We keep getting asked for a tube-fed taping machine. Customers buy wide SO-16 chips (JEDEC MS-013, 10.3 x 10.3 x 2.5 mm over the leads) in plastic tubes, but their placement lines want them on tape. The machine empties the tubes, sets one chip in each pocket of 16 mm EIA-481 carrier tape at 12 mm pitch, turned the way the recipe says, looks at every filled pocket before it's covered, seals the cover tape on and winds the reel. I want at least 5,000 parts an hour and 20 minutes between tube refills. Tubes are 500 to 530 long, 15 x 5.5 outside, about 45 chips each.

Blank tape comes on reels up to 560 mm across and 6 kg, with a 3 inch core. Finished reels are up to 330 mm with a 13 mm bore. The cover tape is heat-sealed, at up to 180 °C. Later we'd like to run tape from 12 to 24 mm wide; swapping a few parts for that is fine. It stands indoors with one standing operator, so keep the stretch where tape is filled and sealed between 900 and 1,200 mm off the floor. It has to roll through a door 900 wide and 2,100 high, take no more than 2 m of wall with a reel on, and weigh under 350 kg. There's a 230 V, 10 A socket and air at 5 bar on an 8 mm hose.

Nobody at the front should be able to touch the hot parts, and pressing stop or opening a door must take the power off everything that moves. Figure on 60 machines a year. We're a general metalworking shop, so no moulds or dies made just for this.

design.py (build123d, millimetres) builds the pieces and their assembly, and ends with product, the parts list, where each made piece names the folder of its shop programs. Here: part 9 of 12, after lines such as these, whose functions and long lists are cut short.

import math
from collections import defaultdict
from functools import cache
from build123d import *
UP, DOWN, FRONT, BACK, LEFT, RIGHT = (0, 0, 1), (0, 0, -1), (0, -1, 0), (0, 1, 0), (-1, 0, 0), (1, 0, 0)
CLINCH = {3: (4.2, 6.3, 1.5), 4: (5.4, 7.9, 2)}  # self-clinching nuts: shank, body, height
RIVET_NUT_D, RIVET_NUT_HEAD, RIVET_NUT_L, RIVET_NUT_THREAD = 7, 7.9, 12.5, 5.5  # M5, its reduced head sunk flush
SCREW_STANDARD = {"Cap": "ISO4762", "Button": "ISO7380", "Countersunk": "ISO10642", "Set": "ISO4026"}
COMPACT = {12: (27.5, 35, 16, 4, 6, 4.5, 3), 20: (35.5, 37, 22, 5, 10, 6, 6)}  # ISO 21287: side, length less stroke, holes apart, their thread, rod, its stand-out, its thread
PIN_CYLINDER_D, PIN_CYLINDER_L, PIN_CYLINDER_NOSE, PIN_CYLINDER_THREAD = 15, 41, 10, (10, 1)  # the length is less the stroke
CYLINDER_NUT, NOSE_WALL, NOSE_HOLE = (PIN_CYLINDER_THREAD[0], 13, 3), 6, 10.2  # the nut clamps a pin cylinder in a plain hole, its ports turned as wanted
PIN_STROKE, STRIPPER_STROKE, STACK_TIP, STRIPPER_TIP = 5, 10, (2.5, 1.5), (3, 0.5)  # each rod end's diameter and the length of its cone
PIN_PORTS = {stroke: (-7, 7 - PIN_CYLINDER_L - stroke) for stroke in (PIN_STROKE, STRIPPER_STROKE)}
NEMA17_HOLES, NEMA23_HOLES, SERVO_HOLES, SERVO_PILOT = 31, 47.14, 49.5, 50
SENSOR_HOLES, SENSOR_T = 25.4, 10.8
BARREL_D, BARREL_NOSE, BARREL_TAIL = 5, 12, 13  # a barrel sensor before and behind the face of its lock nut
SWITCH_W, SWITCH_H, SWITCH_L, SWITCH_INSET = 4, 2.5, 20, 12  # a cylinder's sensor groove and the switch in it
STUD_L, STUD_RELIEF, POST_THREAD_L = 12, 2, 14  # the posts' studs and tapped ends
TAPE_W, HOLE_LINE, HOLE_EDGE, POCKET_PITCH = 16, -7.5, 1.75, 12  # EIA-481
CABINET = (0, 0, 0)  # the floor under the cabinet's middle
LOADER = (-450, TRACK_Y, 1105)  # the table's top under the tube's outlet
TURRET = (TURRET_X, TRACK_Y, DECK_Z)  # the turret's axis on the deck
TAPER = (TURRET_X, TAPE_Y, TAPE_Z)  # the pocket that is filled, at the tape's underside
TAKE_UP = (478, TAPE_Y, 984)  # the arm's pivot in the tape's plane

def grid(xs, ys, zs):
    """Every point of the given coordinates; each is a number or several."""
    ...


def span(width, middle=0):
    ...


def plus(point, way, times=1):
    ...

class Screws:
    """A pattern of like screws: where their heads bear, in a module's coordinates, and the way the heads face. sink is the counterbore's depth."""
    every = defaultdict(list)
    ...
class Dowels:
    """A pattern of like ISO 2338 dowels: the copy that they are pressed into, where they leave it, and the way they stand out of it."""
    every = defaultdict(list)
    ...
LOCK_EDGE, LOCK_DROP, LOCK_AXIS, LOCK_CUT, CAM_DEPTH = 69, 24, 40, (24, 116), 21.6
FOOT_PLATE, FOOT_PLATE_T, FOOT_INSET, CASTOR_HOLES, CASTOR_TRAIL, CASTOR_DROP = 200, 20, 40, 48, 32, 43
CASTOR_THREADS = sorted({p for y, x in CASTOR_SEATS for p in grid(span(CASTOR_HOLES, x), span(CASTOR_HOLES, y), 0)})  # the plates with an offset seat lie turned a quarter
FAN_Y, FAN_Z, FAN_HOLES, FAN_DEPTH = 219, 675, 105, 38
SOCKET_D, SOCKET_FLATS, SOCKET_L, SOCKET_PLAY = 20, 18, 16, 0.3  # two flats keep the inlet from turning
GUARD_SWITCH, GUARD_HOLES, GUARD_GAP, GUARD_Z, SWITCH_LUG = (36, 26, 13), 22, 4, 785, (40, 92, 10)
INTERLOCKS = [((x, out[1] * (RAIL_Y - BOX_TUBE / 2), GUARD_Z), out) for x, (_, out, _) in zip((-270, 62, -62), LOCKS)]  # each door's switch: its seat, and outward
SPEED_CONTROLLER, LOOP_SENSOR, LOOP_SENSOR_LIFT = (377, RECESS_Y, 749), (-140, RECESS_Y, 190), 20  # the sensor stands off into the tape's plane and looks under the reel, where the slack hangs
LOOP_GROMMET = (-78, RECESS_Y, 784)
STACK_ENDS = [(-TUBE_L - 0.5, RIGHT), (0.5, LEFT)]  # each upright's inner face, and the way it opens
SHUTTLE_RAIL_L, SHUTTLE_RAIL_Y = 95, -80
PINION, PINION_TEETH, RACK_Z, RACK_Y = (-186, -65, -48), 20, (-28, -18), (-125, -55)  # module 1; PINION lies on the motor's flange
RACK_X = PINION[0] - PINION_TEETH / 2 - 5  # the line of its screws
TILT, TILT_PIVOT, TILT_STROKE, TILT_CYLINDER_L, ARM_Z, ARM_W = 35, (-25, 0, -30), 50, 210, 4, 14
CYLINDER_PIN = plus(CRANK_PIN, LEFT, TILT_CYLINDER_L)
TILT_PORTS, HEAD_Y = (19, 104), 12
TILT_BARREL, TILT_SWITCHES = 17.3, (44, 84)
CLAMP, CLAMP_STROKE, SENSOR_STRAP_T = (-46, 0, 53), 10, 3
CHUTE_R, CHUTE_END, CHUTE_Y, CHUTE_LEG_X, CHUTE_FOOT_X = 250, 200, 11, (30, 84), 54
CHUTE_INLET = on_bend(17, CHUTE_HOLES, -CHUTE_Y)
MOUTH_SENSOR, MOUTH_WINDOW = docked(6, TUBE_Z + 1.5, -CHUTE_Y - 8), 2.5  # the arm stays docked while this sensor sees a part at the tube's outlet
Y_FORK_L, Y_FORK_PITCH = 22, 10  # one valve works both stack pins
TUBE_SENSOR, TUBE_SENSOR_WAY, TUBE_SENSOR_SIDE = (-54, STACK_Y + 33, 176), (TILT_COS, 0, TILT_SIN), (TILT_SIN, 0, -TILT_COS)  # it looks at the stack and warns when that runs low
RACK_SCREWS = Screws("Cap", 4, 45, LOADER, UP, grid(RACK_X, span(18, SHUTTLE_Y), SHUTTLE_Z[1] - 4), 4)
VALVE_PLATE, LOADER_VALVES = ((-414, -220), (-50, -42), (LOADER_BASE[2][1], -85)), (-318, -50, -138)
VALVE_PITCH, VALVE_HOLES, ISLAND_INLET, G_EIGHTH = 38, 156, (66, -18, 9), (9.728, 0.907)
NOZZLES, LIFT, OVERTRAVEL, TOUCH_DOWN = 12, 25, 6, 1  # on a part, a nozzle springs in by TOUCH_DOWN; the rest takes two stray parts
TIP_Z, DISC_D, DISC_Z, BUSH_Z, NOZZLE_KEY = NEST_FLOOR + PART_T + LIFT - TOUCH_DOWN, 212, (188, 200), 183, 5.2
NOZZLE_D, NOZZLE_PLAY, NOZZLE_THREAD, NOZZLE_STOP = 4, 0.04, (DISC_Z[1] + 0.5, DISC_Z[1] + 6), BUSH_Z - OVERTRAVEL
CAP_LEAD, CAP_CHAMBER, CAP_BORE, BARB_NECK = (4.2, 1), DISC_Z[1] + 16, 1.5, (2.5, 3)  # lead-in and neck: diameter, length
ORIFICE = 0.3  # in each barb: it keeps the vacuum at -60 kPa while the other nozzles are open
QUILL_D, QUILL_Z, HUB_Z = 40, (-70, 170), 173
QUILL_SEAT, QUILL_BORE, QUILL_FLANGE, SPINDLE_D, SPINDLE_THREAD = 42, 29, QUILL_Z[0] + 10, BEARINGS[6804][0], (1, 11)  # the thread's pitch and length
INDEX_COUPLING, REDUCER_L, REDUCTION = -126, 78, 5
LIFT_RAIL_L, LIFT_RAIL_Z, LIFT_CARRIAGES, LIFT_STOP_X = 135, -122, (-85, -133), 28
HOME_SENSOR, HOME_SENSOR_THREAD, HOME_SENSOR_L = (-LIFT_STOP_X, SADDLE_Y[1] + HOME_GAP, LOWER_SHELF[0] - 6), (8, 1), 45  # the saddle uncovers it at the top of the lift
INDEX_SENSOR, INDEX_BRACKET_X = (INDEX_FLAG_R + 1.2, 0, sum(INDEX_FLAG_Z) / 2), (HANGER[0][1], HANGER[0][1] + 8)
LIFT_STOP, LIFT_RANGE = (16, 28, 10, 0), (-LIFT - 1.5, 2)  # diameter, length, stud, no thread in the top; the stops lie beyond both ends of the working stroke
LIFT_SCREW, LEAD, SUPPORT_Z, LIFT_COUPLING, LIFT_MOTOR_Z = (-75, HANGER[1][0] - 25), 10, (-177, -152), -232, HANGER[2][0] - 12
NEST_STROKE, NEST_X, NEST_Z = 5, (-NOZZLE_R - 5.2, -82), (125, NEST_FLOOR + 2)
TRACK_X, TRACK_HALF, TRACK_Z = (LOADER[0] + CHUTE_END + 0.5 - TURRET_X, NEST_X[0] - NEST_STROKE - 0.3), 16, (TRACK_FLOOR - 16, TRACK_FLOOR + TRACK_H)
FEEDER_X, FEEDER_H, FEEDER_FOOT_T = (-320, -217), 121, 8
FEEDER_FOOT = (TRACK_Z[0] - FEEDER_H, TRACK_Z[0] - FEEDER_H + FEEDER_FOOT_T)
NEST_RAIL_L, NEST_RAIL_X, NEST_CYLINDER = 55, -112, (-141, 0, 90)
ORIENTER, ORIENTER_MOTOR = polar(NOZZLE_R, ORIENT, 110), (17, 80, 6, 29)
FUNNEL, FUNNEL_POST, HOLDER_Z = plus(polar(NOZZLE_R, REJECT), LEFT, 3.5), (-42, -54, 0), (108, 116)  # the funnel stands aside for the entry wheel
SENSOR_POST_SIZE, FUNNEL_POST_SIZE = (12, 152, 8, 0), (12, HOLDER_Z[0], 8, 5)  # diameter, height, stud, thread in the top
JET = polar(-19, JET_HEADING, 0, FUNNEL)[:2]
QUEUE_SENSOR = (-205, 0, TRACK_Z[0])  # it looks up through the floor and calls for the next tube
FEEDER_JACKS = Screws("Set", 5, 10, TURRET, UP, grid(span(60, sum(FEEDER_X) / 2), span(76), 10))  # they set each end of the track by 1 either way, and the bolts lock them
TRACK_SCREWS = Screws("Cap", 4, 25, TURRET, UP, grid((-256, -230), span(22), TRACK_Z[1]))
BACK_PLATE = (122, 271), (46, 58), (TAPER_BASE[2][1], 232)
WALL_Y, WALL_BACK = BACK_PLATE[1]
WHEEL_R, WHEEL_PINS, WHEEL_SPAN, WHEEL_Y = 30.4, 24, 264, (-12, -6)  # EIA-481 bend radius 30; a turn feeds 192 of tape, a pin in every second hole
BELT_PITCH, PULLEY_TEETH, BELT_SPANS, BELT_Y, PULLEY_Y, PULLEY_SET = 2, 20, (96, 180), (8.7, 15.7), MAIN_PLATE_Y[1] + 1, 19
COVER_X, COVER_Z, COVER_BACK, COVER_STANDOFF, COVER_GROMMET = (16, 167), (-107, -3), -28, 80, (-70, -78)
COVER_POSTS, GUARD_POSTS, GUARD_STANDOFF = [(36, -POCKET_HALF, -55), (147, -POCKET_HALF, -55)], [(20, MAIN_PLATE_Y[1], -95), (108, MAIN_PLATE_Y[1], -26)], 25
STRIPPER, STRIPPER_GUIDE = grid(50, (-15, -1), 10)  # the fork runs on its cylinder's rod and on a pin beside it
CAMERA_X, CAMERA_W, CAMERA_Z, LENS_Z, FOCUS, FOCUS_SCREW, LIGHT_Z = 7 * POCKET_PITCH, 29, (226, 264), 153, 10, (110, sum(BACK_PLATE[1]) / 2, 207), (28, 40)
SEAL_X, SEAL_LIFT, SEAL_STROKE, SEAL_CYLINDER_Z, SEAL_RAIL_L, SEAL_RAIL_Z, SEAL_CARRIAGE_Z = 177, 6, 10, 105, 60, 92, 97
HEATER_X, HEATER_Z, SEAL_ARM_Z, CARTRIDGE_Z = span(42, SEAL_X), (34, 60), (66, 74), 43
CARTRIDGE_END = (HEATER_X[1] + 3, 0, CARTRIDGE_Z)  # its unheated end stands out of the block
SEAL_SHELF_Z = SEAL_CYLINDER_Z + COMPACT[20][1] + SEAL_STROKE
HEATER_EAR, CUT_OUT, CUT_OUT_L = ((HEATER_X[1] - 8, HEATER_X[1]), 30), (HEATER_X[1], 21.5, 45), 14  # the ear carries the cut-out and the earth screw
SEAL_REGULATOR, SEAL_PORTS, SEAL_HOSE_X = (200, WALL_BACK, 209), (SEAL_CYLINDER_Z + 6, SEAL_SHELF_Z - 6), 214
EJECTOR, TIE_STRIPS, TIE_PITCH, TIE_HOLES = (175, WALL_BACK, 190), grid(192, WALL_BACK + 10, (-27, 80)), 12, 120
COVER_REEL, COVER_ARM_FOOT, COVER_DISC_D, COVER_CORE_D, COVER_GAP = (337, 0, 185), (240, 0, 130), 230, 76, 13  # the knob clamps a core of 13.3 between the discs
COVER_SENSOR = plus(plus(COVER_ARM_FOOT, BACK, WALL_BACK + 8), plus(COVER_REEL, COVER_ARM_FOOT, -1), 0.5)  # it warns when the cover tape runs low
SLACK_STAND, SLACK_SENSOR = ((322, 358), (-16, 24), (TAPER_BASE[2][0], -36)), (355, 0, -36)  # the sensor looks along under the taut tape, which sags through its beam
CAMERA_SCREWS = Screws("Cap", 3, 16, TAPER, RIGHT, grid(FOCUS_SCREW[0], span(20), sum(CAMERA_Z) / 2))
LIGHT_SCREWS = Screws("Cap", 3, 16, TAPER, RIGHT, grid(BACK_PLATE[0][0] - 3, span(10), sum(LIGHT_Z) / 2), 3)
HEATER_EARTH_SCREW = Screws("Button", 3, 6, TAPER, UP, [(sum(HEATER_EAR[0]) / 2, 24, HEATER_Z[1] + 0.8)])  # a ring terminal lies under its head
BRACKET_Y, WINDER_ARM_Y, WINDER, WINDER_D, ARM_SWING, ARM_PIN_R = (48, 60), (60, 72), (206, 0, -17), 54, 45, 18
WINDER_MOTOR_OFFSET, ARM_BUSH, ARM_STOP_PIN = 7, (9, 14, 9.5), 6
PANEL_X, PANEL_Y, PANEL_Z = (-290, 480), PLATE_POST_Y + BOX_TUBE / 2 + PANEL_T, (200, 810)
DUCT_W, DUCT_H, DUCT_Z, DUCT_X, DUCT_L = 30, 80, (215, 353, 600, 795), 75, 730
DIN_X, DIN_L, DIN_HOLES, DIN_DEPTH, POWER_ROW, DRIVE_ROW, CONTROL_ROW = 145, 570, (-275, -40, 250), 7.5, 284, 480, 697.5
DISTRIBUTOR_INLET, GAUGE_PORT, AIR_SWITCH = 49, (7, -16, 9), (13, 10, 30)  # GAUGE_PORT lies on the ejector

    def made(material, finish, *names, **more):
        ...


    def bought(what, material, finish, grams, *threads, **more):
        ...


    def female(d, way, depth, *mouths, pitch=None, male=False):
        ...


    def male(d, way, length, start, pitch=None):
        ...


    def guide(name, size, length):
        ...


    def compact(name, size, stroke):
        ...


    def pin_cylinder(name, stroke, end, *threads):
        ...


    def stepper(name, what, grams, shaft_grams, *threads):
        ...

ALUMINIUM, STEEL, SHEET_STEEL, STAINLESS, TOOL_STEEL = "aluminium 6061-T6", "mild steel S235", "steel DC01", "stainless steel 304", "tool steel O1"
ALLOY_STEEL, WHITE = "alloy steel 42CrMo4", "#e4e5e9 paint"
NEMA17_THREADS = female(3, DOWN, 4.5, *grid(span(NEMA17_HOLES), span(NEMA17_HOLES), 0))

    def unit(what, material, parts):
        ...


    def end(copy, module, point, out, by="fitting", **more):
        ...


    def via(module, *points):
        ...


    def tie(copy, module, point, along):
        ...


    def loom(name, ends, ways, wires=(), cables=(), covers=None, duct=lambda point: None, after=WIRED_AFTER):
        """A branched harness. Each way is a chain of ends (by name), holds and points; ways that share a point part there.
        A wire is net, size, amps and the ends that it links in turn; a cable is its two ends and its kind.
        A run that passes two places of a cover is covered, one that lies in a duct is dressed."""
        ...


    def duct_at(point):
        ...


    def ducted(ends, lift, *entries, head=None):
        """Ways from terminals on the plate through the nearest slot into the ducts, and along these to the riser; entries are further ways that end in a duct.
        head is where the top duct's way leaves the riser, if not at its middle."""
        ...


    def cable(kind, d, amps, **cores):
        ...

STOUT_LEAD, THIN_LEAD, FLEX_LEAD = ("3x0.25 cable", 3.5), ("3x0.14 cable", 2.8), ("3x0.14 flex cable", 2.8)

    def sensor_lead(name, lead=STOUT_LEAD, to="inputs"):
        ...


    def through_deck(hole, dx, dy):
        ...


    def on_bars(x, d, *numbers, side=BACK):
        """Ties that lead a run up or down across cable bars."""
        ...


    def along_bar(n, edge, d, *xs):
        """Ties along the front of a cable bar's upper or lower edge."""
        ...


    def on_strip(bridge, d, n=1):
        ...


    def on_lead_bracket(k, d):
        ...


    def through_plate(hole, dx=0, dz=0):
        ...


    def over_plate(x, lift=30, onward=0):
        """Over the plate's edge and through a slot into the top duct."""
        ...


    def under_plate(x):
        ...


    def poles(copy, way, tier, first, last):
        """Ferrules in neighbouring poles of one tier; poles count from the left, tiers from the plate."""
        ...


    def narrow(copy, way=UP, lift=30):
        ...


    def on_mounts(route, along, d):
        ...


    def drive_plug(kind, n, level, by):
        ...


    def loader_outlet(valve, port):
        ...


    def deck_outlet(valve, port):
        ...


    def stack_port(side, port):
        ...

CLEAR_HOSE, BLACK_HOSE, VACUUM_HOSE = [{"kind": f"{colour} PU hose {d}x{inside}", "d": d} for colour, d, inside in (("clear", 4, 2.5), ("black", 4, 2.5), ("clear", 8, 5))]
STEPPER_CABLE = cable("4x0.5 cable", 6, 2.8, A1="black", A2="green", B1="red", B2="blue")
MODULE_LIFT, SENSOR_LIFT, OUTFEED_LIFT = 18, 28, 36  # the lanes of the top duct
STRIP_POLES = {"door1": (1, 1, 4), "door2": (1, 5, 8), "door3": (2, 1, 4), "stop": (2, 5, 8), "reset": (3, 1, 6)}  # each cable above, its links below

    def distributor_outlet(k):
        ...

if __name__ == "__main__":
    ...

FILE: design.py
    def stack_hoses(side):
        """The pair from a magazine's pin cylinder along the table's front to the forks on the first valve. The right pair dips under the rack, and the hose of the chute's jets runs with it."""
        (x, inward), stack = STACK_ENDS[side], f"{('Left', 'Right')[side]} stack"
        ends = {**{f"port{k}": stack_port(side, k) for k in (0, 1)},
                **{f"outlet{k}": end(f"Y fork-{2 - k}", loader_outlet(1, 1 - k)["at"], (span(Y_FORK_PITCH)[side], -Y_FORK_L, 0), FRONT) for k in (0, 1)}}
        mounts, dip = on_mounts(stack, RIGHT, 8 + side), plus(LOADER, (RACK_X, -116, RACK_Z[0] - 22))
        trunk = [*via(LOADER, (x - 30 * inward[0], -108, 10), (x - 8 * inward[0], -112, -28)), *mounts[:2], *[dip] * side, *mounts[2:], plus(ends["outlet0"]["at"], (-36 * inward[0], -22, 62))]
        ways = [*[[f"port{k}", trunk[0]] for k in (0, 1)], *[[f"outlet{k}", plus(ends[f"outlet{k}"]["at"], (-14 * inward[0], -26 - 6 * k, 16 + 6 * k)), trunk[-1]] for k in (0, 1)], trunk]
        if side:
            ends |= {"port2": end("Jet throttle-1", LOADER, plus(CHUTE_INLET, (-17, -7.5, 0)), LEFT), "outlet2": loader_outlet(4, 0)}
            ways += [["port2", *via(LOADER, (84, -36, -58), (45, -95, -42)), trunk[1]], ["outlet2", *via(ends["outlet2"]["at"], (6, -28, 18), (22, -22, 82)), dip]]
        return loom(f"{stack} hoses", ends, ways, cables=[(f"port{k}", f"outlet{k}", BLACK_HOSE) for k in range(2 + side)], covers={"spiral": trunk})

    def loader_loom():
        """The clamp's hoses and switch share one loop round the tilt axis; coils and sensors go on together to the controller."""
        coils = {f"valve{n}": end(f"Valve coil-{n}", LOADER, plus(LOADER_VALVES, ((n - 2.5) * VALVE_PITCH, -24, 50)), UP, "lead", row=RIGHT, pitch=3) for n in (1, 2, 3, 4)}
        bands = {name: end(f"Band switch-{n}", LOADER, plus(CYLINDER_PIN, (z - SWITCH_L / 2, TILT_BARREL / 2 + 3, 0)), LEFT, "mould") for n, (name, z) in enumerate(zip(("up", "down"), TILT_SWITCHES), 1)}
        ends = {"clamp": end("Cylinder switch-1", LOADER, plus(CLAMP, (0, COMPACT[12][0] / 2, 30)), BACK, "mould"),
                "tube": end("Photo sensor-2", LOADER, plus(plus(plus(TUBE_SENSOR, TUBE_SENSOR_WAY, -21.5), TUBE_SENSOR_SIDE, SENSOR_T / 2), FRONT, 6), plus(CABINET, TUBE_SENSOR_WAY, -1), "mould"),
                **{f"port{k}": end(f"Throttle-{5 + k}", LOADER, plus(CLAMP, (-COMPACT[12][0] / 2 - 7.5, 17, 6 + 33 * k)), BACK) for k in (0, 1)}, **{f"outlet{k}": loader_outlet(3, k) for k in (0, 1)}}
        ends["chute"] = end("Barrel sensor-3", LOADER, plus(MOUTH_SENSOR, FRONT, BARREL_TAIL), FRONT, "mould")
        terminals = {"chute_input": poles("Controller extension-1", UP, 1, 4, 6), "outputs": poles("Controller extension-1", UP, 1, 8, 15), "inputs": poles("Controller-1", UP, 1, 1, 12)}
        leg = tie("Chute leg-1", LOADER, (CHUTE_LEG_X[0] + 18, -CHUTE_Y - 11, -100), DOWN)
        *mounts, behind_stand = on_mounts("clamp", RIGHT, 9)
        loop = [tie("Clamp post-1", LOADER, (10, HEAD_Y + 12.7, 22), DOWN), *via(LOADER, (10, 29, -20), (10, 26, -90), (-10, 18, -155)), *mounts]
        spine, mouth = [plus(coil["at"], (15, 38, -8)) for coil in coils.values()], plus(LOADER, (85, 45, -170))
        trunk = [*on_mounts("loader", RIGHT, 9), mouth, *through_deck(0, -8, 2), (-336, 0, 835), (-330, 70, 830)]
        ways = [*[[f"port{k}", plus(LOADER, (-35, 45, 65 + 25 * k)), loop[0]] for k in (0, 1)], ["clamp", plus(LOADER, (-20, 38, 78)), *loop, *via(LOADER, (-188, -4, -181)), trunk[0]],
                *[[f"outlet{k}", plus(loader_outlet(3, k)["at"], (14 - 20 * k, -24 - 6 * k, -14 - 6 * k)), plus(LOADER, (-290, -100, -180))] for k in (0, 1)],
                [loop[-1], plus(LOADER, (-200, 22, -181)), behind_stand, *via(LOADER, (-295, -5, -175), (-299, -46, -172), (-290, -100, -180))],
                *[[name, plus(coil["at"], (0, 22, 14)), point] for (name, coil), point in zip(coils.items(), spine)], [*spine, plus(LOADER, (-195, -32, -150)), trunk[0]],
                *[[name, plus(band["at"], (-16, 8, -22)), plus(LOADER, (x, -12, -165)), trunk[0]] for (name, band), x in zip(bands.items(), (-170, -150))],
                ["tube", *via(LOADER, (-88, -26, 120), (-55, -26, 76)), *on_mounts("tube sensor", RIGHT, 3.5), plus(LOADER, (42, -26, 30)),
                 leg, *via(LOADER, (68, -27, -150), (80, -5, -168)), mouth], ["chute", *via(LOADER, (34, -48, -20), (44, -32, -62)), leg],
                *ducted(terminals, MODULE_LIFT, [*trunk, (-322, 125, 795), (-275, PANEL_Y + MODULE_LIFT, DUCT_Z[-1])])]
        return loom("Loader", coils | bands | ends | terminals, ways, [(net, f"0.25 mm2 {colour}", 0.1, "outputs", name) for name in coils for net, colour in ((name.upper(), "red"), ("GND", "black"))],
                    [*[sensor_lead(name, FLEX_LEAD) for name in ("clamp", *bands)], sensor_lead("tube"), sensor_lead("chute", THIN_LEAD, "chute_input"), *[(f"port{k}", f"outlet{k}", BLACK_HOSE) for k in (0, 1)]],
                    {"spiral": loop, "braid": trunk}, duct_at)

    def shuttle_loom():
        ends = {"motor": end("Shuttle motor-1", LOADER, plus(PINION, (21.2, 0, -89)), RIGHT, "mould"), "encoder": end("Shuttle motor-1", LOADER, plus(PINION, (21.2, 12, -89)), RIGHT, "mould"),
                "drive": drive_plug("Stepper", 2, -1, "pluggable 3.81 4"), "feedback": drive_plug("Stepper", 2, 1, "pluggable 3.81 4")}
        trunk = [*on_mounts("shuttle", RIGHT, 10), *via(LOADER, (125, -25, -178), (128, 45, -165)), *through_deck(0, 7, 3), (-310, 10, 730),
                 *along_bar(3, DOWN, 10, -230, -110, -50), (5, 62, 595), (22, 78, 545), *through_plate(3), (25, 160, DRIVE_ROW)]
        return loom("Shuttle motor", ends, [["motor", trunk[0]], ["encoder", trunk[0]], *[[name, *via(ends[name]["at"], (-22, 76, z), (-46, 44, 1.5 * z)), trunk[-1]] for name, z in (("drive", 16), ("feedback", -16))], trunk],
                    cables=[("motor", "drive", STEPPER_CABLE), ("encoder", "feedback", cable("4x0.14 screened cable", 4.4, 0.05, P5="red", M5="black", EA="yellow", EB="green"))], covers={"braid": trunk})

    def orienter_loom():
        ends = {**{name: end("Orienter motor-1", TURRET, plus(ORIENTER, (x, 21.2, -66)), BACK, "mould") for name, x in (("motor", 6), ("encoder", -6))},
                "drive": drive_plug("Stepper", 3, -1, "pluggable 3.81 4"), "feedback": drive_plug("Stepper", 3, 1, "pluggable 3.81 5")}
        trunk = [*on_mounts("orienter", BACK, 10), (-66, 40, 938), *through_deck(1, 9, -2), *on_bars(-60, 10, 2, 3), *on_bars(-40, 10, 4), *through_plate(4), (-45, 160, DRIVE_ROW)]
        return loom("Orienter motor", ends, [["motor", trunk[0]], ["encoder", trunk[0]], *[[name, *via(ends[name]["at"], (-22, 76, z), (-46, 44, 1.5 * z)), trunk[-1]] for name, z in (("drive", 16), ("feedback", -16))], trunk],
                    cables=[("motor", "drive", STEPPER_CABLE), ("encoder", "feedback", cable("5x0.14 screened cable", 4.7, 0.05, P5="red", M5="black", EA="yellow", EB="green", EZ="white"))], covers={"braid": trunk})

    def station_hoses():
        ends = {**{f"nest{k}": end(f"Throttle-{9 + k}", TURRET, plus(NEST_CYLINDER, (-6 - 28 * k, -COMPACT[12][0] / 2 - 7.5, 17)), UP) for k in (0, 1)},
                "jet": end("Air jet-1", TURRET, (*JET, HOLDER_Z[1] - 14), DOWN, after="@funnel")}
        outlets = {f"{name}_valve": deck_outlet(*port) for name, port in zip(ends, ((5, 0), (5, 1), (6, 0)))}
        trunk = [*via(TURRET, (-190, -15, 38), (-186, 25, 34)), *on_mounts("nest air", BACK, 8), (-102, 35, 932), *through_deck(1, 1, -10), *on_bars(-100, 9, 2), *on_bars(-80, 9, 3), *through_plate(5), (-90, 190, 540)]
        return loom("Station hoses", ends | outlets,
                    [*[[f"nest{k}", *via(TURRET, (-158 - 24 * k, -48, 124), (-180 - 10 * k, -58, 70)), trunk[0]] for k in (0, 1)],
                     ["jet", tie("Funnel post-1", TURRET, plus(FUNNEL_POST, (-FUNNEL_POST_SIZE[0] / 2 - 2.2, 0, 50)), DOWN), *on_mounts("jet", BACK, 4), (-55, 60, 930), *through_deck(1, 7, 8), *on_bars(-100, 9, 2)],
                     *[[name, plus(outlet["at"], (14, 42, 22)), trunk[-1]] for name, outlet in outlets.items()], trunk],
                    cables=[(name, f"{name}_valve", BLACK_HOSE) for name in ends], covers={"braid": trunk})

    def taper_hoses():
        ends = {**{f"stripper{k}": end(f"Throttle-{11 + k}", TAPER, plus(STRIPPER, (-PIN_PORTS[STRIPPER_STROKE][k], -15, 17)), UP) for k in (1, 0)}, "press": end("Seal regulator-1", TAPER, plus(SEAL_REGULATOR, (-6, 20, -23)), DOWN),
                "raise": end("Throttle-13", TAPER, (SEAL_X + 17, -COMPACT[20][0] / 2 - 7.5, SEAL_PORTS[0]), RIGHT), "ejector": end("Ejector-1", TAPER, plus(EJECTOR, (0, 9, -34)), DOWN)}
        outlets = {f"{name}_supply": deck_outlet(*port) for name, port in zip(ends, ((7, 0), (7, 1), (8, 0), (8, 1)))}
        drop, arm, upper = on_bars(-220, 12, 3), tie("Light arm-1", TAPER, (BACK_PLATE[0][0] - 6, 18, LIGHT_Z[1] + 4.2), BACK), on_strip(1, 8, 2)
        trunk = [on_strip(1, 12), *through_deck(2, -6, 6), (225, -30, 780), *along_bar(2, DOWN, 12, 150, 10, -110), (-200, 54, 710), *drop, *through_plate(6), (-228, 195, 550)]
        return loom("Taper hoses", ends | outlets | {"ejector_supply": distributor_outlet(2)},
                    [*[[f"stripper{k}", plus(TAPER, (88 + 14 * k, -30 + 6 * k, 60 - 6 * k)), arm] for k in (0, 1)], [arm, *via(TAPER, (117, 62, 53), (145, 84, 35)), trunk[0]],
                     ["press", upper, trunk[0]], ["raise", *via(TAPER, *grid(SEAL_HOSE_X, (10, 56), SEAL_PORTS[0])), on_strip(4, 4, 2), trunk[0]], ["ejector", upper],
                     [*drop, *on_bars(-220, 4, 4, 5, side=FRONT), "ejector_supply"],
                     *[[name, plus(outlet["at"], (0, 60 - 14 * (k % 2), 36 - 8 * (k % 2))), trunk[-1]] for k, (name, outlet) in enumerate(outlets.items())], trunk],
                    cables=[(name, f"{name}_supply", BLACK_HOSE) for name in ends], covers={"braid": trunk})

    def taper_sensors():
        ends = {"sealer": end("Cylinder switch-3", TAPER, (SEAL_X + COMPACT[20][0] / 2, 0, SEAL_SHELF_Z - 15), RIGHT, "mould"), "cover": end("Barrel sensor-2", TAPER, plus(COVER_SENSOR, BACK, BARREL_TAIL), BACK, "mould"),
                "vacuum": end("Pressure switch-2", TAPER, plus(EJECTOR, (-40, GAUGE_PORT[2], GAUGE_PORT[0] - AIR_SWITCH[0] / 2)), DOWN, "mould")}
        terminals, trunk = {"inputs": poles("Controller-1", UP, 1, 16, 24)}, [on_strip(3, 8), *through_deck(2, 3, -3), (268, -75, 830), *on_mounts("taper sensors", BACK, 8)]
        return loom("Taper sensors", ends | terminals,
                    [["sealer", *via(TAPER, (SEAL_HOSE_X + 4, 20, SEAL_PORTS[1] - 6), (SEAL_HOSE_X + 2, 42, SEAL_PORTS[1] - 2), (SEAL_HOSE_X + 2, 62, SEAL_PORTS[1] - 2), (222, 74, 125)), on_strip(5, 6, 2), trunk[0]],
                     ["cover", plus(TAPER, (270, 100, 140)), on_strip(5, 6, 2)],
                     ["vacuum", on_strip(0, 2.8, 2), plus(TAPER, (180, 67, 20)), trunk[0]], *ducted(terminals, MODULE_LIFT, [*trunk, (264, 45, 832), *over_plate(237.5, MODULE_LIFT)])],
                    cables=[sensor_lead(name, THIN_LEAD) for name in ends], covers={"braid": trunk}, duct=duct_at)

    def heater_loom():
        """The cut-out lies in the live wire."""
        ends = {"cartridge": end("Cartridge heater-1", TAPER, CARTRIDGE_END, RIGHT, "lead", row=BACK, pitch=3),
                "cut_out": end("Heater cut-out-1", TAPER, plus(CUT_OUT, RIGHT, CUT_OUT_L), RIGHT, "lead", row=BACK, pitch=3),
                "block": end("Heater block-1", TAPER, (*HEATER_EARTH_SCREW.seats[0][:2], HEATER_Z[1]), RIGHT, "ring M3", row=UP), "terminal": narrow("Field terminal-1", DOWN)}
        loop = [on_lead_bracket(0, 6), *via(TAPER, (290, 48, 50), (255, 76, 40))]
        trunk = [on_strip(5, 10), *through_deck(2, 8, -9), (240, -10, 735), *on_bars(220, 10, 3, 4, 5, side=FRONT), *on_mounts("heater", DOWN, 10)]
        return loom("Heater", ends, [["cartridge", loop[0]], ["cut_out", loop[0]], ["block", *loop, *trunk, *under_plate(262.5), "terminal"]],
                    [(net, f"0.5 mm2 {colour} PTFE", 0.45 * (net != "PE"), a, b) for net, colour, a, b in (
                        ("H", "black", "terminal", "cut_out"), ("HC", "red", "cut_out", "cartridge"), ("N", "blue", "terminal", "cartridge"), ("PE", "green-yellow", "terminal", "block"))],
                    covers={"conduit 7": trunk, "red silicone sleeve": [*ends, *loop]})

    def cabinet_sensors():
        """The sensors of track, lift, turret, tape loop and air supply, and the three door switches."""
        thin = {"nest": end("Cylinder switch-2", TURRET, plus(NEST_CYLINDER, (-25, 0, COMPACT[12][0] / 2)), UP, "mould"), "queue": end("Barrel sensor-1", TURRET, plus(QUEUE_SENSOR, DOWN, BARREL_TAIL), DOWN, "mould"),
                "pressure": end("Pressure switch-1", distributor_outlet(3)["at"], (0, 0, AIR_SWITCH[2]), UP, "mould")}
        stout = {"home": end("Home sensor-1", TURRET, plus(HOME_SENSOR, BACK, HOME_SENSOR_L), BACK, "mould"), "loop": end("Photo sensor-1", LOOP_SENSOR, (6, -LOOP_SENSOR_LIFT - SENSOR_T / 2, 21.5), UP, "mould")}
        stout["index"] = end("Home sensor-2", TURRET, plus(INDEX_SENSOR, RIGHT, HOME_SENSOR_L), RIGHT, "mould")
        doors = {f"door{n}": end(f"Door interlock-{n}", plus(p, out, GUARD_SWITCH[2] / 2), plus(CABINET, way, GUARD_SWITCH[0] / 2), way, "mould") for n, ((p, out), way) in enumerate(zip(INTERLOCKS, (RIGHT, LEFT, LEFT)), 1)}
        terminals = {"inputs": poles("Controller extension-1", UP, 2, 1, 18), **{f"{name}_in": poles("Terminal-7", UP, *STRIP_POLES[name]) for name in doors}}
        (front, side), (rear,), (track,) = on_mounts("front door", BACK, 6), on_mounts("rear doors", BACK, 6), on_mounts("track", BACK, 5)
        ways = [["nest", *via(TURRET, (-180, 6, 116), (-194, 22, 95), (-192, 45, 35)), track], ["door1", (-228, -325, 822), (-170, -305, 830), front, side], ["door3", (-130, 315, 812), rear],
                *ducted(terminals, SENSOR_LIFT, ["queue", *via(TURRET, (-203, 12, 55), (-198, 45, 25)), track, (-125, 45, 930), *through_deck(1, -9, -5), *over_plate(-112.5, SENSOR_LIFT, 8)],
                        ["loop", *on_mounts("loop lead", UP, 3.5), *via(LOOP_GROMMET, (-80, -16, -12), (-22, -24, 0), (0, 0, 0), (-20, 24, -16)), *on_mounts("loop sensor", LEFT, 3.5), (-172, -150, 790), side,
                         *grid(-170, (30, 98), 832), *over_plate(-162.5, SENSOR_LIFT, 8)[1:]],
                        ["door2", (0, 320, 810), *on_mounts("door switch", LEFT, 3.7), rear, (-137.5, 170, 828), *over_plate(-137.5, SENSOR_LIFT, 8)[1:]],
                        ["pressure", *on_bars(-180, 2.8, 5, 4, 3, side=FRONT), (-180, 70, 720), *on_bars(-180, 2.8, 1), *over_plate(-187.5, SENSOR_LIFT, 8)], ["home", (5, 10, 785), (10, 50, 828), *over_plate(12.5, SENSOR_LIFT, 8)],
                        ["index", (140, -85, 772), (122, 10, 765), *on_bars(120, 3.5, 1, side=FRONT), (118, 55, 828), *over_plate(112.5, SENSOR_LIFT, -8)])]
        contacts = [(name, f"{name}_in", cable("4x0.14 cable", 3.7, 0.02, **{f"DOORS_A{k}": "white", f"DOORS_A{k + 1}": "brown", f"DOORS_B{k}": "green", f"DOORS_B{k + 1}": "yellow"})) for k, name in enumerate(doors)]
        return loom("Cabinet sensors", thin | stout | doors | terminals, ways, cables=[*[sensor_lead(name, THIN_LEAD) for name in thin], *map(sensor_lead, stout), *contacts], duct=duct_at)

    def reel_loom():
        """What starts the two reels, and the sensor that calls for the take-up."""
        ends = {"winder": end("Winder motor-1", TAKE_UP, plus(WINDER, (-WINDER_MOTOR_OFFSET, WINDER_ARM_Y[1] + 57.3, 0)), BACK, "mould"),
                "slack": end("Photo sensor-3", TAPER, plus(SLACK_SENSOR, (6, 21.5, SENSOR_T / 2)), BACK, "mould"), "supply": end("Speed controller-1", SPEED_CONTROLLER, (0, 90, 25), BACK, "ferrule", row=RIGHT, pitch=5)}
        terminals = {"inputs": poles("Controller-1", UP, 1, 26, 28), "relay2": narrow("Interface relay-2", UP, OUTFEED_LIFT + 6)}
        ends["relay3"] = narrow("Interface relay-3", UP, OUTFEED_LIFT + 6)
        (rail,) = on_mounts("outfeed", BACK, 7)
        ways = [["winder", *via(TAKE_UP, (165, 158, -14), (115, 100, -8)), *on_mounts("arm", RIGHT, 4.6), *via(TAKE_UP, (0, 90, -5), (-34, 112, -45)), *through_deck(3, 4, -4), (458, -62, 845), rail],
                ["slack", (405, -130, 985), *through_deck(3, -6, -4), (452, -58, 848), rail],
                *ducted(terminals, OUTFEED_LIFT, [rail, (465, 45, 850), *over_plate(412.5, OUTFEED_LIFT, -8)], ["supply", (372, 20, 825), *over_plate(362.5, OUTFEED_LIFT, -12)],
                        ["relay3", *via((0, PANEL_Y + OUTFEED_LIFT, DUCT_Z[-1]), (-15, 3, -16), (-4, 0, 0))])]
        return loom("Reel drives", ends | terminals, ways, cables=[
            ("supply", "relay2", cable("2x0.25 cable", 3.5, 0.01, RUN="white", COM="brown")),
            ("winder", "relay3", cable("2x0.5 cable", 4.6, 1, WIND="red", GND="black")), sensor_lead("slack")], duct=duct_at)

    FREE_LENGTHS = {  # between ends and holds
        "Nozzle hose": [110], "Vacuum hose": [280], "Tilt hose 1": [280], "Tilt hose 2": [400], "Seal pressure hose": [145], "Plate wiring": [41, 43], "Inlet": [105, 61, 44],
        "Inlet earth": [95, 40, 75], "Door strap": [200], "Panel strap": [180], "Loader": [105, 65, 65, 65, 155, 130, 110, 155, 125, 140, 85, 95, 120, 265, 88, 125, 95, 175, 140, 160, 40, 40, 210, 155, 85],
        "Shuttle motor": [115, 115, 195, 215, 115, 275, 550, 125, 60], "Station hoses": [165, 160, 57, 120, 105, 145, 125, 150, 325, 275, 120, 210], "Heater": [60, 41, 48, 205, 190, 455, 103, 124, 190],
        "Orienter motor": [115, 115, 195, 215, 300, 145, 115, 110], "Tape motor cable": [115, 295, 220, 370, 105], "Index power cable": [290, 570], "Index encoder cable": [285, 565], "Lift power cable": [165, 505],
        "Lift encoder cable": [165, 485], "Supply motor cable": [185, 320], "Fan cable": [130, 145, 150, 310, 120, 120, 120], "Camera cable": [335, 110, 115, 425, 125, 125, 125, 160, 105, 125], "Part fibre": [450, 400],
        "Hole fibre": [145, 275, 510, 145, 145], "Speed controller mains": [225, 220, 105, 125, 160, 205, 125], "Computer mains": [145, 210, 105, 105], "Network cable": [110, 265, 125, 105, 195, 105, 105, 105, 205],
        "Main air hose": [200], "Deck valve hose": [280], "Loader valve hose": [110, 115, 195, 460, 255],
        "Console": [140, 90, 105, 47, 60, 65, 65, 130, 105, 90, 115, 70, 150, 150, 87, 85, 40, 40, 68, 40, 120, 105, 85, 280, 190, 235, 145, 60, 125, 311, 120, 210, 225, 270, 145, 155, 125, 105],
        "Mains feed": [250, 70, 165, 130, 130, 130, 130], "Left stack hoses": [60, 66, 95, 115, 125, 83], "Right stack hoses": [60, 66, 95, 115, 150, 150, 46, 95, 52, 88, 85, 82], "Taper sensors": [150, 130, 120, 115, 120, 290],
        "Cabinet sensors": [180, 160, 105, 135, 210, 195, 125, 140, 190, 175, 115, 132, 132, 132, 255, 125, 105, 175], "Reel drives": [195, 320, 315], "Lift brake cable": [175, 185, 170],
        "Dump valve cable": [375, 165, 115, 115], "Taper hoses": [85, 115, 115, 135, 80, 140, 110, 140, 110, 120, 165, 115, 120, 415, 105, 180, 210, 125, 145, 125]}

    def cycle(n):
        """Pick and place while the shoe seals; then turret and tape move on by one."""
        return [{"move": {"lift": -LIFT, "sealer": SEAL_LIFT}, "seconds": 0.25}, {"move": {"stripper": STRIPPER_STROKE, "orienter": 90 * n}, "seconds": 0.15}, {"move": {"lift": 0, "sealer": 0}, "seconds": 0.25},
                {"move": {"turret": 360 * n / NOZZLES, "tape index": POCKET_TURN * n, "stripper": 0, "nest": NEST_STROKE, "take-up": 60 * n, "supply": 20 * n, "cover reel": 12 * n, "fan": 720 * n}, "seconds": 0.4},
                {"move": {"nest": 0}, "seconds": 0.1}]

    POCKET_TURN = 360 * POCKET_PITCH / (8 * WHEEL_PINS)

    product = {
        "name": "Tube-fed component taping machine",
        "yearly": 60,
        "pieces": {
            # Standard parts
            **{f"{kind} screw M{d}x{length}": {"bought": f"{SCREW_STANDARD[kind]} M{d}x{length}"} for kind, d, length in Screws.every},
            **{f"Dowel {d}x{length}": {"bought": f"ISO2338 {d}x{length}"} for d, length in Dowels.every},
            **{f"Clinch nut M{d}": {"bought": f"CLINCH M{d}"} for d in CLINCH},
            "Rivet nut": bought("blind rivet nut M5, reduced head, sheet 0.5-3, steel", "zinc steel", "zinc steel", 1.64, female(5, UP, RIVET_NUT_THREAD, (0, 0, -RIVET_NUT_L))),
            "Nut M4": {"bought": "ISO4032 M4"},
            **{f"Bearing {number} {which} ring": {"bought": f"BEARING {number}"} for number in (6003, 6804) for which in ("inner", "outer")},
            **unit("flanged ball bearing F688ZZ, 8 x 16 x 5, flange 18 x 1.1", "bearing steel", {"Bearing 688 inner ring": ("ground steel", 1.2), "Bearing 688 outer ring": ("ground steel", 3.2)}),
            **pin_cylinder("Stack", PIN_STROKE, "coned rod end 2.5"),
            **pin_cylinder("Stripper", STRIPPER_STROKE, "rod end M3", male(3, UP, 5, (0, 0, PIN_CYLINDER_NOSE + 1))),
            "Throttle": bought("one-way throttle elbow M5, 4 mm tube, 10 bar", "pbt and brass", "black plastic", 7, male(5, DOWN, 4, (0, 0, 0))),
            "Jet throttle": bought("meter-in throttle elbow M5, 4 mm tube, 10 bar", "pbt and brass", "black plastic", 7, male(5, DOWN, 4, (0, 0, 0))),
            "Cylinder nut": bought("panel nut M10 x 1", "brass", "nickel", 2, female(CYLINDER_NUT[0], UP, CYLINDER_NUT[2], (0, 0, 0), pitch=PIN_CYLINDER_THREAD[1])),
            "Y fork": bought("push-in Y fitting with a 4 mm stem, two 4 mm tubes, 10 bar", "pbt", "black plastic", 4),
            "Photo sensor": bought("photoelectric sensor with background suppression and lead, 31 x 20, range set from 20 to 300, PNP 24 V", "abs", "black plastic", 13),
            # Cabinet
            **made(STEEL, WHITE, "Frame upright", "Long rail", "Side rail", "Cross rail", "Plate post", "Deck pad", "Hinge lug", "Front door stop", "Rear door stop", "Switch lug"),
            **made(SHEET_STEEL, WHITE, "Cabinet floor", "Cable bar", "Corner cover", "Face panel", "Left panel", "Right panel", "Recess", "Recess side", "Niche", "Niche side", "Front door", "Rear door",
                   "Inlet plate", "Breaker bracket", "Recess rib", "Filter frame"),
            **made(STAINLESS, "stainless steel", "Throat wall", "Throat cheek"),
            "Filter mat": bought("air filter mat G3, 240 x 120 x 10", "foam", "dark grey foam", 8),
            "Door interlock": bought("coded magnetic safety sensor with lead and its magnet, a pair of housings 36 x 26 x 13, 2 NO, 24 V", "pbt", "#b5202a plastic", 22),
            **made(STEEL, "black paint", "Foot plate", threads=female(16, UP, FOOT_PLATE_T, (FOOT_INSET, FOOT_INSET, 0)) + female(6, UP, FOOT_PLATE_T, *CASTOR_THREADS)),
            **made(ALUMINIUM, "polished aluminium", "Left deck", "Right deck"),
            "Hinge washer": {"bought": "ISO7089 M6"},
            "Lock body": bought("flush lever lock 30 x 128 with key, quarter turn", "zinc", "chrome", 110, female(4, UP, 8, *grid((-45, 10), 0, -14.5))),
            "Lock handle": bought("flush lever lock 30 x 128 with key, quarter turn", "zinc", "#59626e paint", 45, female(5, UP, 18, (0, 0, -CAM_DEPTH - 2.8))),
            "Lock clamp": bought("clamp bracket for a flush lever lock", "zinc steel", "zinc steel", 60),
            "Lock cam": bought("lock cam 62 long, 7 square", "zinc steel", "zinc steel", 27),
            "Levelling foot": bought("levelling foot M16 x 90, steel base 78, rubber pad, 800 kg", "zinc steel", "chrome", 420, male(16, UP, 90, (0, 0, 40))),
            "Foot pad": bought("levelling foot M16 x 90, steel base 78, rubber pad, 800 kg", "polyurethane", "#e8561c plastic", 35),
            "Foot nut": {"bought": "ISO4035 M16"},
            "Castor plate": bought("low swivel castor, top plate 62 x 62, 62 x 30 nylon, 120 kg", "zinc steel", "zinc steel", 120),
            "Castor fork": bought("low swivel castor, top plate 62 x 62, 62 x 30 nylon, 120 kg", "steel", "black paint", 140),
            "Castor wheel": bought("low swivel castor, top plate 62 x 62, 62 x 30 nylon, 120 kg", "pa6", "black plastic", 85),
            "Fan frame": bought("mains axial fan motor 120 x 120 x 38, 230 V 20 W, 160 m3/h", "die-cast aluminium", "black paint", 341, female(4, UP, 8, *grid(span(FAN_HOLES), span(FAN_HOLES), (0, FAN_DEPTH - 8)))),
            "Fan rotor": bought("mains axial fan motor 120 x 120 x 38, 230 V 20 W, 160 m3/h", "steel hub with pa6 blades", "dark grey plastic", 209),
            "Fan guard": bought("wire finger guard for a 120 fan", "steel", "chrome", 35),
            "Breaker rail": bought("top-hat rail 35 x 7.5, 60 long", "zinc steel", "zinc steel", 20),
            "Main breaker": bought("circuit breaker 2-pole C10 400 V", "PA6-GF30 V0", "light grey plastic", 200),
            "Main breaker toggle": bought("circuit breaker 2-pole C10 400 V", "pa6", "#1d3f9a plastic", 3),
            "Mains socket": bought("circular mains inlet 20 mm with two flats, 3 pins, 250 V 16 A", "zinc", "nickel", 30, male(SOCKET_D, DOWN, SOCKET_L, (0, 0, 0), 1), male(SOCKET_D, UP, 7, (0, 0, 3), 1)),
            "Inlet boot": bought("push-on insulating boot for a 20 mm circular inlet", "rubber", "black rubber", 4),
            "Panel nut": bought("panel nut M20 x 1", "brass", "nickel", 6, female(20, UP, 4, (0, 0, 0), pitch=1)),
            "Mains plug": bought("angled circular mains coupler 20 mm, 3 pins, 250 V 16 A", "pa6", "black plastic", 30, female(20, UP, 7, (0, 0, 3), pitch=1)),
            "Filter regulator": bought("filter-regulator G1/4 with gauge and bracket, 800 L/min, 10 bar", "aluminium", "black paint", 220, female(13.157, BACK, 9, (0, -20, 0), (0, 11, 0), pitch=1.337),
                                       female(30, UP, 8, (0, 0, -28), pitch=1.5), female(9.728, RIGHT, 8, (-28, 0, 0), pitch=0.907)),
            "Filter bowl": bought("filter-regulator G1/4 with gauge and bracket, 800 L/min, 10 bar", "pc", "#cfc6c8 plastic", 25, male(30, UP, 7, (0, 0, -28), 1.5)),
            "Pressure gauge": bought("filter-regulator G1/4 with gauge and bracket, 800 L/min, 10 bar", "steel", "chrome", 50, male(9.728, DOWN, 7, (0, 0, 0), 0.907)),
            "Dump valve": bought("pneumatic solenoid valve 3/2, G1/4, 24 V DC 3 W, with nipple and 8 mm elbow", "aluminium", "black paint", 190, male(13.157, FRONT, 8, (0, 0, 0), 1.337)),
            "Air inlet": bought("push-in pneumatic fitting G1/4, 8 mm tube, straight, 10 bar", "brass", "nickel", 20, male(13.157, DOWN, 8, (0, 0, 0), 1.337)),
            # Carrier tape supply
            **made(ALUMINIUM, "aluminium", "Supply housing", "Supply spacer", "Reel collar"),
            **made("stainless steel 303", "stainless steel", "Supply spindle"),
            **made(STAINLESS, "stainless steel", "Supply disc"),
            **made("acetal (POM)", "black plastic", "Supply hub"),
            "Spindle circlip": bought("external circlip 17 x 1, DIN 471", "spring steel", "blackened steel", 1, flexible=True),
            "Collar thumb screw": bought("knurled thumb screw M6 x 16, plastic head 24", "steel and pa6", "black plastic", 10, male(6, DOWN, 16, (0, 0, 0))),
            "Supply motor": bought("AC gear motor 60 frame, 230 V 6 W, 50:1, 25 rpm, 1.5 N m", "aluminium and steel", "grey paint", 1050),
            "Supply motor shaft": bought("AC gear motor 60 frame, 230 V 6 W, 50:1, 25 rpm, 1.5 N m", "steel", "steel", 20),
            "Speed controller": bought("panel speed controller for AC gear motor 6 W, 230 V", "abs", "#16241c plastic", 200),
            # Tube loader
            **made(ALUMINIUM, "aluminium", "Loader base", "Loader post", "Loader table", "Left upright", "Right upright", "Shuttle bar", "Rack lug", "Shuttle motor mount", "Pivot block",
                   "Tilt head", "Tilt arm", "Clamp post", "Clamp bridge", "Tilt stand", "Valve plate", "Chute leg", "Pin block"),
            **made(STAINLESS, "chrome", "Tube guide"),
            **made(STAINLESS, "stainless steel", "Pusher", "Tube bin", "Bin end", "Sensor strap", "Cup stand", "Cup stand side"),
            **made("stainless steel 303", "stainless steel", "Tilt shaft", "Bearing spacer"),
            **made(TOOL_STEEL, "blackened steel", "Front chute half", "Rear chute half", "Chute rail"),
            **made("acetal (POM)", "black plastic", "Clamp pad"),
            **made(STEEL, "blackened steel", "Gate"),
            **made(STAINLESS, "stainless steel", "Gate spring"),
            "Gate pivot": bought("low-head shoulder screw 5 x 16, M4", "stainless steel", "stainless steel", 3.5, male(4, DOWN, 7, (0, 0, 0))),
            **guide("Shuttle", 12, SHUTTLE_RAIL_L),
            **stepper("Shuttle", "closed-loop NEMA 17 stepper motor with encoder, 42 x 100, D shaft 5, 24 V 2 A, 0.7 N m", 680, 7, NEMA17_THREADS),
            **compact("Clamp", 12, CLAMP_STROKE),
            "Rack": bought("gear rack module 1, 10 x 10 x 70, two M4", "steel C45", "blackened steel", 48, female(RACK_SCREWS.d, DOWN, 10, *[(x, y, RACK_Z[1]) for x, y, _ in RACK_SCREWS.seats])),
            "Pinion": bought("spur gear module 1, 20 teeth, bore 5, set screw M4", "stainless steel 303", "stainless steel", 36, female(4, RIGHT, 5.5, (2.5, 0, 15))),
            "Tilt cylinder": bought("round air cylinder with rear eye, bore 16, stroke 50, 121 N at 6 bar", "stainless steel 304 and aluminium", "aluminium", 80, female(5, LEFT, 5, *grid(10, 0, TILT_PORTS))),
            "Tilt cylinder rod": bought("round air cylinder with rear eye, bore 16, stroke 50, 121 N at 6 bar", "stainless steel", "chrome", 33, male(6, DOWN, 16, (0, 0, TILT_CYLINDER_L - 12))),
            "Clevis": bought("clevis DIN 71752 G6 x 12 with lock nut", "zinc steel", "zinc steel", 16, female(6, UP, 15, (0, 0, -27))),
            "Valve island": bought("manifold with four 5/2 solenoid valves, 4 mm push-in outlets, 24 V DC 2.5 W each", "aluminium", "aluminium", 504,
                                   female(G_EIGHTH[0], BACK, 8, *grid(span(2 * ISLAND_INLET[0]), *ISLAND_INLET[1:]), pitch=G_EIGHTH[1])),
            "Valve coil": bought("manifold with four 5/2 solenoid valves, 4 mm push-in outlets, 24 V DC 2.5 W each", "pa6 over copper", "black plastic", 55),
            "Plug cup": bought("wide-mouth jar 78 x 100, 400 ml", "PP", "#c3c8dc plastic", 40),
            # Turret
            **made(ALUMINIUM, "aluminium", "Hanger head", "Hanger plate", "Saddle", "Quill shelf", "Reducer shelf", "Lift motor shelf", "Turret hub", "Turret disc"),
            **made(ALUMINIUM, "aluminium", "Manifold"),
            **made(ALUMINIUM, "aluminium", "Index bracket", threads=female(HOME_SENSOR_THREAD[0], RIGHT, 8, (INDEX_BRACKET_X[0], *INDEX_SENSOR[1:]), pitch=HOME_SENSOR_THREAD[1])),
            **made(STEEL, "blackened steel", "Index flag"),
            **made("steel C45", "chrome", "Quill"),
            **made("steel C45", "ground steel", "Turret spindle", threads=male(SPINDLE_D, DOWN, SPINDLE_THREAD[1] + 1, (0, 0, QUILL_Z[0] + 1), SPINDLE_THREAD[0])),
            **made("acetal (POM)", "black plastic", "Quill wiper"),
            **made("phosphor bronze", "bronze", "Nozzle bush"),
            **made("stainless steel 303", "stainless steel", "Nozzle", threads=male(NOZZLE_D, UP, 5.5, (0, 0, NOZZLE_THREAD[0]))),
            **made(ALUMINIUM, "black anodised aluminium", "Nozzle cap", threads=female(NOZZLE_D, UP, 6.5, (0, 0, DISC_Z[1] + CAP_LEAD[1]))),
            **made(STAINLESS, "stainless steel", "Nozzle spring", "Stopper spring"),
            **guide("Lift", 15, LIFT_RAIL_L),
            **made("alloy steel 42CrMo4", "blackened steel", "Lift stop", threads=male(LIFT_STOP[2], DOWN, STUD_L, (0, 0, 0))),
            "Spindle nut": bought("precision lock nut M20 x 1, 32 x 10", "steel", "blackened steel", 36, female(20, UP, 10, (0, 0, 0), pitch=1)),
            "Screw lock nut": bought("precision lock nut M12 x 1, 22 x 8", "steel", "blackened steel", 15, female(12, UP, 8, (0, 0, 0), pitch=1)),
            "Index coupling": bought("bellows coupling 10 N m, 40 x 44, clamp hubs, bores 16", "aluminium hubs, stainless steel bellows", "aluminium", 94),
            "Lift coupling": bought("bellows coupling 10 N m, 40 x 44, clamp hubs, bores 14 and 10", "aluminium hubs, stainless steel bellows", "aluminium", 94),
            "Reducer housing": bought("planetary gearbox 60 x 78, ratio 5, plain shaft 16, clamp hub 14, 55 N m", "steel and aluminium", "grey paint", 1014, female(5, UP, 10, *grid(span(SERVO_HOLES), span(SERVO_HOLES), -REDUCER_L))),
            "Reducer shaft": bought("planetary gearbox 60 x 78, ratio 5, plain shaft 16, clamp hub 14, 55 N m", "alloy steel 42CrMo4", "steel", 110),
            "Reducer hub": bought("planetary gearbox 60 x 78, ratio 5, plain shaft 16, clamp hub 14, 55 N m", "steel", "steel", 78),
            "Index servo": bought("AC servo motor 60 x 80, plain shaft 14, absolute encoder, 230 V 200 W, 0.64 N m", "aluminium and steel", "black paint", 840),
            "Index servo shaft": bought("AC servo motor 60 x 80, plain shaft 14, absolute encoder, 230 V 200 W, 0.64 N m", "steel C45", "steel", 60),
            "Lift servo": bought("AC servo motor 60 x 136 with brake, plain shaft 14, absolute encoder, 230 V 400 W, 1.27 N m", "aluminium and steel", "black paint", 1670),
            "Lift servo shaft": bought("AC servo motor 60 x 136 with brake, plain shaft 14, absolute encoder, 230 V 400 W, 1.27 N m", "steel C45", "steel", 60),
            "Ball screw": bought("ball screw and nut 16 x 10, thread 104 long, 10.8 kN", "bearing steel", "ground steel", 200, male(12, DOWN, 10, (0, 0, SUPPORT_Z[0]), 1)),
            "Ball nut": bought("ball screw and nut 16 x 10, thread 104 long, 10.8 kN", "bearing steel", "ground steel", 240),
            "Screw support": bought("fixed bearing block BK12 for a 12 journal, four bolts", "steel", "blackened steel", 360),
            "Screw support sleeve": bought("fixed bearing block BK12 for a 12 journal, four bolts", "bearing steel", "ground steel", 33),
            "Barb": bought(f"barbed fitting M3 for 4 x 2.5 hose, with a {ORIFICE} orifice", "brass", "nickel", 0.6, male(3, DOWN, 3, (0, 0, 0))),
            "Union rotor": bought("rotary union G1/8, 8 mm push-in, ball bearing, vacuum to 10 bar", "brass", "nickel", 25, male(9.728, DOWN, 7, (0, 0, 0), 0.907)),
            "Union body": bought("rotary union G1/8, 8 mm push-in, ball bearing, vacuum to 10 bar", "brass", "nickel", 35),
            # Track, separator and stations
            **made(ALUMINIUM, "aluminium", "Separator base", "Separator post", "Separator table", "Nest arm", "Stopper stand", "Orienter stand", "Funnel holder", "Fibre clamp"),
            **made(TOOL_STEEL, "ground steel", "Track", "Nest", "Orienter nest"),
            **made(TOOL_STEEL, "blackened steel", "Stopper lever"),
            **made(STAINLESS, "stainless steel", "Track cover", "Reject pipe"),
            **made("stainless steel 303", "stainless steel", "Funnel post", "Sensor post", threads=male(8, DOWN, STUD_L, (0, 0, 0))),
            **made("brass C360", "nickel", "Funnel"),
            **guide("Nest", 9, NEST_RAIL_L),
            **compact("Nest", 12, NEST_STROKE),
            **stepper("Orienter", "closed-loop NEMA 17 stepper motor with encoder and index pulse, 42 x 80, D shaft 5 x 24, 24 V 2 A, 0.65 N m", 540, 7, NEMA17_THREADS),
            "Feeder base": bought("linear vibratory feeder 100 long, base tapped for jack screws, 230 V 15 W", "steel", "#3c4052 paint", 900,
                                  female(FEEDER_JACKS.d, DOWN, FEEDER_FOOT_T, *[(x, y, FEEDER_FOOT[1]) for x, y, _ in FEEDER_JACKS.seats])),
            "Feeder": bought("linear vibratory feeder 100 long, base tapped for jack screws, 230 V 15 W", "steel", "#aeb2bf paint", 1700, female(4, DOWN, 8, *[(x, y, TRACK_Z[0]) for x, y, _ in TRACK_SCREWS.seats])),
            "Follower pin": {"bought": "ISO2338 4x24"},
            "Key pin": {"bought": "ISO2338 2x16"},
            "Stopper pivot": bought("low-head shoulder screw 5 x 6.7, M4", "stainless steel", "stainless steel", 2, male(4, DOWN, 7, (0, 0, 0))),
            "Stopper tip": bought("antistatic nylon set screw M4 x 20", "pa6", "black plastic", 0.3, male(4, DOWN, 20, (0, 0, 0))),
            "Reject cup": bought("sample cup 42 x 30", "PP", "white plastic", 7),
            "Air jet": bought("angled blow nozzle M5, 1 mm orifice, barb for 4 x 2.5 hose", "brass", "nickel", 5, male(5, DOWN, 8, (0, 0, 0))),
            "Hole fibre head": bought("reflective fibre-optic sensor head, sleeve 1.5 x 18", "stainless steel", "stainless steel", 0.3),
            "Cylinder switch": bought("magnetic cylinder sensor for a 4 mm groove, with clamp screw and lead, PNP 24 V", "pbt", "black plastic", 0.4),
            "Band switch": bought("magnetic cylinder sensor for band mounting, with lead, PNP 24 V", "pbt", "black plastic", 1.5),
            "Switch band": bought("band clamp 6 x 0.3, sensor clip for a round cylinder of bore 16", "stainless steel", "stainless steel", 1, flexible=True),
            "Home sensor": bought("inductive proximity sensor M8 x 45 with lead, range 2, PNP 24 V", "stainless steel", "stainless steel", 10, male(HOME_SENSOR_THREAD[0], UP, 40, (0, 0, 0), HOME_SENSOR_THREAD[1])),
            "Barrel sensor": bought("diffuse photoelectric sensor M5 x 25 with lead and lock nut, range set from 5 to 50, PNP 24 V", "stainless steel", "stainless steel", 3, male(BARREL_D, DOWN, BARREL_NOSE, (0, 0, 0))),
            "Home sensor nut": bought("thin nut M8 x 1", "brass", "nickel", 3, female(HOME_SENSOR_THREAD[0], UP, 4, (0, 0, 0), pitch=HOME_SENSOR_THREAD[1])),
            "Fibre head": bought("reflective fibre-optic sensor head M4", "stainless steel", "black plastic", 4, male(4, UP, 20, (0, 0, 0))),
            # Taper
            **made(ALUMINIUM, "aluminium", "Taper base", "Main plate", "Bed", "Slack stand", "Back plate", "Camera arm", "Light arm", "Seal shelf", "Seal arm", "Spring seat", "Cover arm", "Wheel cheek"),
            **made(ALUMINIUM, "aluminium", "Stripper bracket"),
            "Fork bush": bought("dry plain bush 6 x 8 x 10, steel-backed PTFE, ISO 3547", "steel", "zinc steel", 1.7),
            **made(ALUMINIUM, "aluminium", "Cover hub", threads=male(24, UP, 16, (0, 0, COVER_GAP / 2 + 2), 1.5)),
            **made(ALUMINIUM, "aluminium", "Cover knob", threads=female(24, UP, 19, (0, 0, 0), pitch=1.5)),
            **made("stainless steel 420", "ground steel", "Front tape rail", "Rear tape rail", "Stripper fork", "Seal shoe"),
            **made("stainless steel 303", "stainless steel", "Pin wheel", "Wheel pin", "Entry guide", "Exit keeper", "Cover guide"),
            **made("stainless steel 303", "stainless steel", "Roller post", threads=male(5, DOWN, 12, (0, 0, 0))),
            **made(ALLOY_STEEL, "blackened steel", "Cover axle", threads=male(8, DOWN, 8, (0, 0, -WALL_BACK))),
            **made(STAINLESS, "stainless steel", "Motor cover", "Belt guard", "Belt end cover", "Tie strip", "Heat guard", "Lead bracket", "Entry keeper", "Seal spring", "Drag spring"),
            **made("brass C260", "brass", "Hold-down"),
            **made("brass C360", "nickel", "Heater block"),
            **made("PEEK", "#8a6f52 plastic", "Insulator"),
            **made("acetal (POM)", "black plastic", "Roller"),
            **made("acrylic", "#d9d5da plastic", "Rear cover disc", "Front cover disc"),
            **made("felt", "grey felt", "Cover felt", "Clutch felt"),
            **guide("Seal", 12, SEAL_RAIL_L),
            **compact("Seal", 20, SEAL_STROKE),
            **stepper("Tape", "NEMA 23 stepper motor 57 x 76, D shaft 8 x 30, 24 V 2.8 A, 1.9 N m", 1050, 19),
            "Pulley": bought("timing pulley GT2, 20 teeth, 14 wide, bore 8", "aluminium", "aluminium", 7, female(4, RIGHT, 5, (4, 0, PULLEY_SET))),
            "Phase pulley": bought("timing pulley GT2, 20 teeth, 14 wide, bore 8, clamp hub", "aluminium", "aluminium", 12, female(3, BACK, 8, (8, 0.5, PULLEY_SET))),
            "Entry belt": bought("endless timing belt GT2, 232 x 6", "neoprene rubber", "black rubber", 2),
            "Exit belt": bought("endless timing belt GT2, 400 x 6", "neoprene rubber", "black rubber", 3.5),
            "Width screw": bought("knurled thumb screw M4 x 14, head 12", "steel", "blackened steel", 7, male(4, DOWN, 14, (0, 0, 0))),
            "Focus screw": bought("knurled thumb screw M6 x 22, high head 18", "stainless steel", "stainless steel", 45, male(6, DOWN, 22, (0, 0, 0))),
            **{f"{name} standoff": bought(f"hexagon standoff M4 x {length}, male and female", "stainless steel", "stainless steel", length / 3, male(4, DOWN, 8, (0, 0, 0)), female(4, DOWN, 8, (0, 0, length)))
               for name, length in (("Cover", COVER_STANDOFF), ("Guard", GUARD_STANDOFF))},
            "Deck gland": bought("cable gland M20 x 1.5, for cable of 6 to 12", "pa6", "light grey plastic", 12, male(20, DOWN, 12, (0, 0, 0), 1.5)),
            "Camera": bought("machine-vision camera 29 x 29 x 38, C-mount, USB 3, 5 V 3 W", "aluminium", "black paint", 65, female(25.4, UP, 5, (CAMERA_X, 0, CAMERA_Z[0]), pitch=0.794),
                             female(3, LEFT, 5.5, *[(CAMERA_X + CAMERA_W / 2, y, z) for _, y, z in CAMERA_SCREWS.seats])),
            "Lens": bought("C-mount lens 50 mm with extension tube", "aluminium and glass", "black paint", 90, male(25.4, UP, 4, (0, 0, CAMERA_Z[0] - LENS_Z), 0.794)),
            "Ring light": bought("LED ring light 44 x 12, 24 V 2 W", "aluminium", "black paint", 35, female(3, LEFT, 8, *[(FOCUS_SCREW[0] - CAMERA_X, y, z) for _, y, z in LIGHT_SCREWS.seats])),
            "Floating joint": bought("floating joint for a cylinder rod, M6 at both ends", "steel", "blackened steel", 40, male(6, DOWN, 7, (0, 0, 0)), male(6, UP, 10, (0, 0, 25))),
            "Cartridge heater": bought("cartridge heater 6.5 x 40, 230 V 100 W", "stainless steel", "stainless steel", 8),
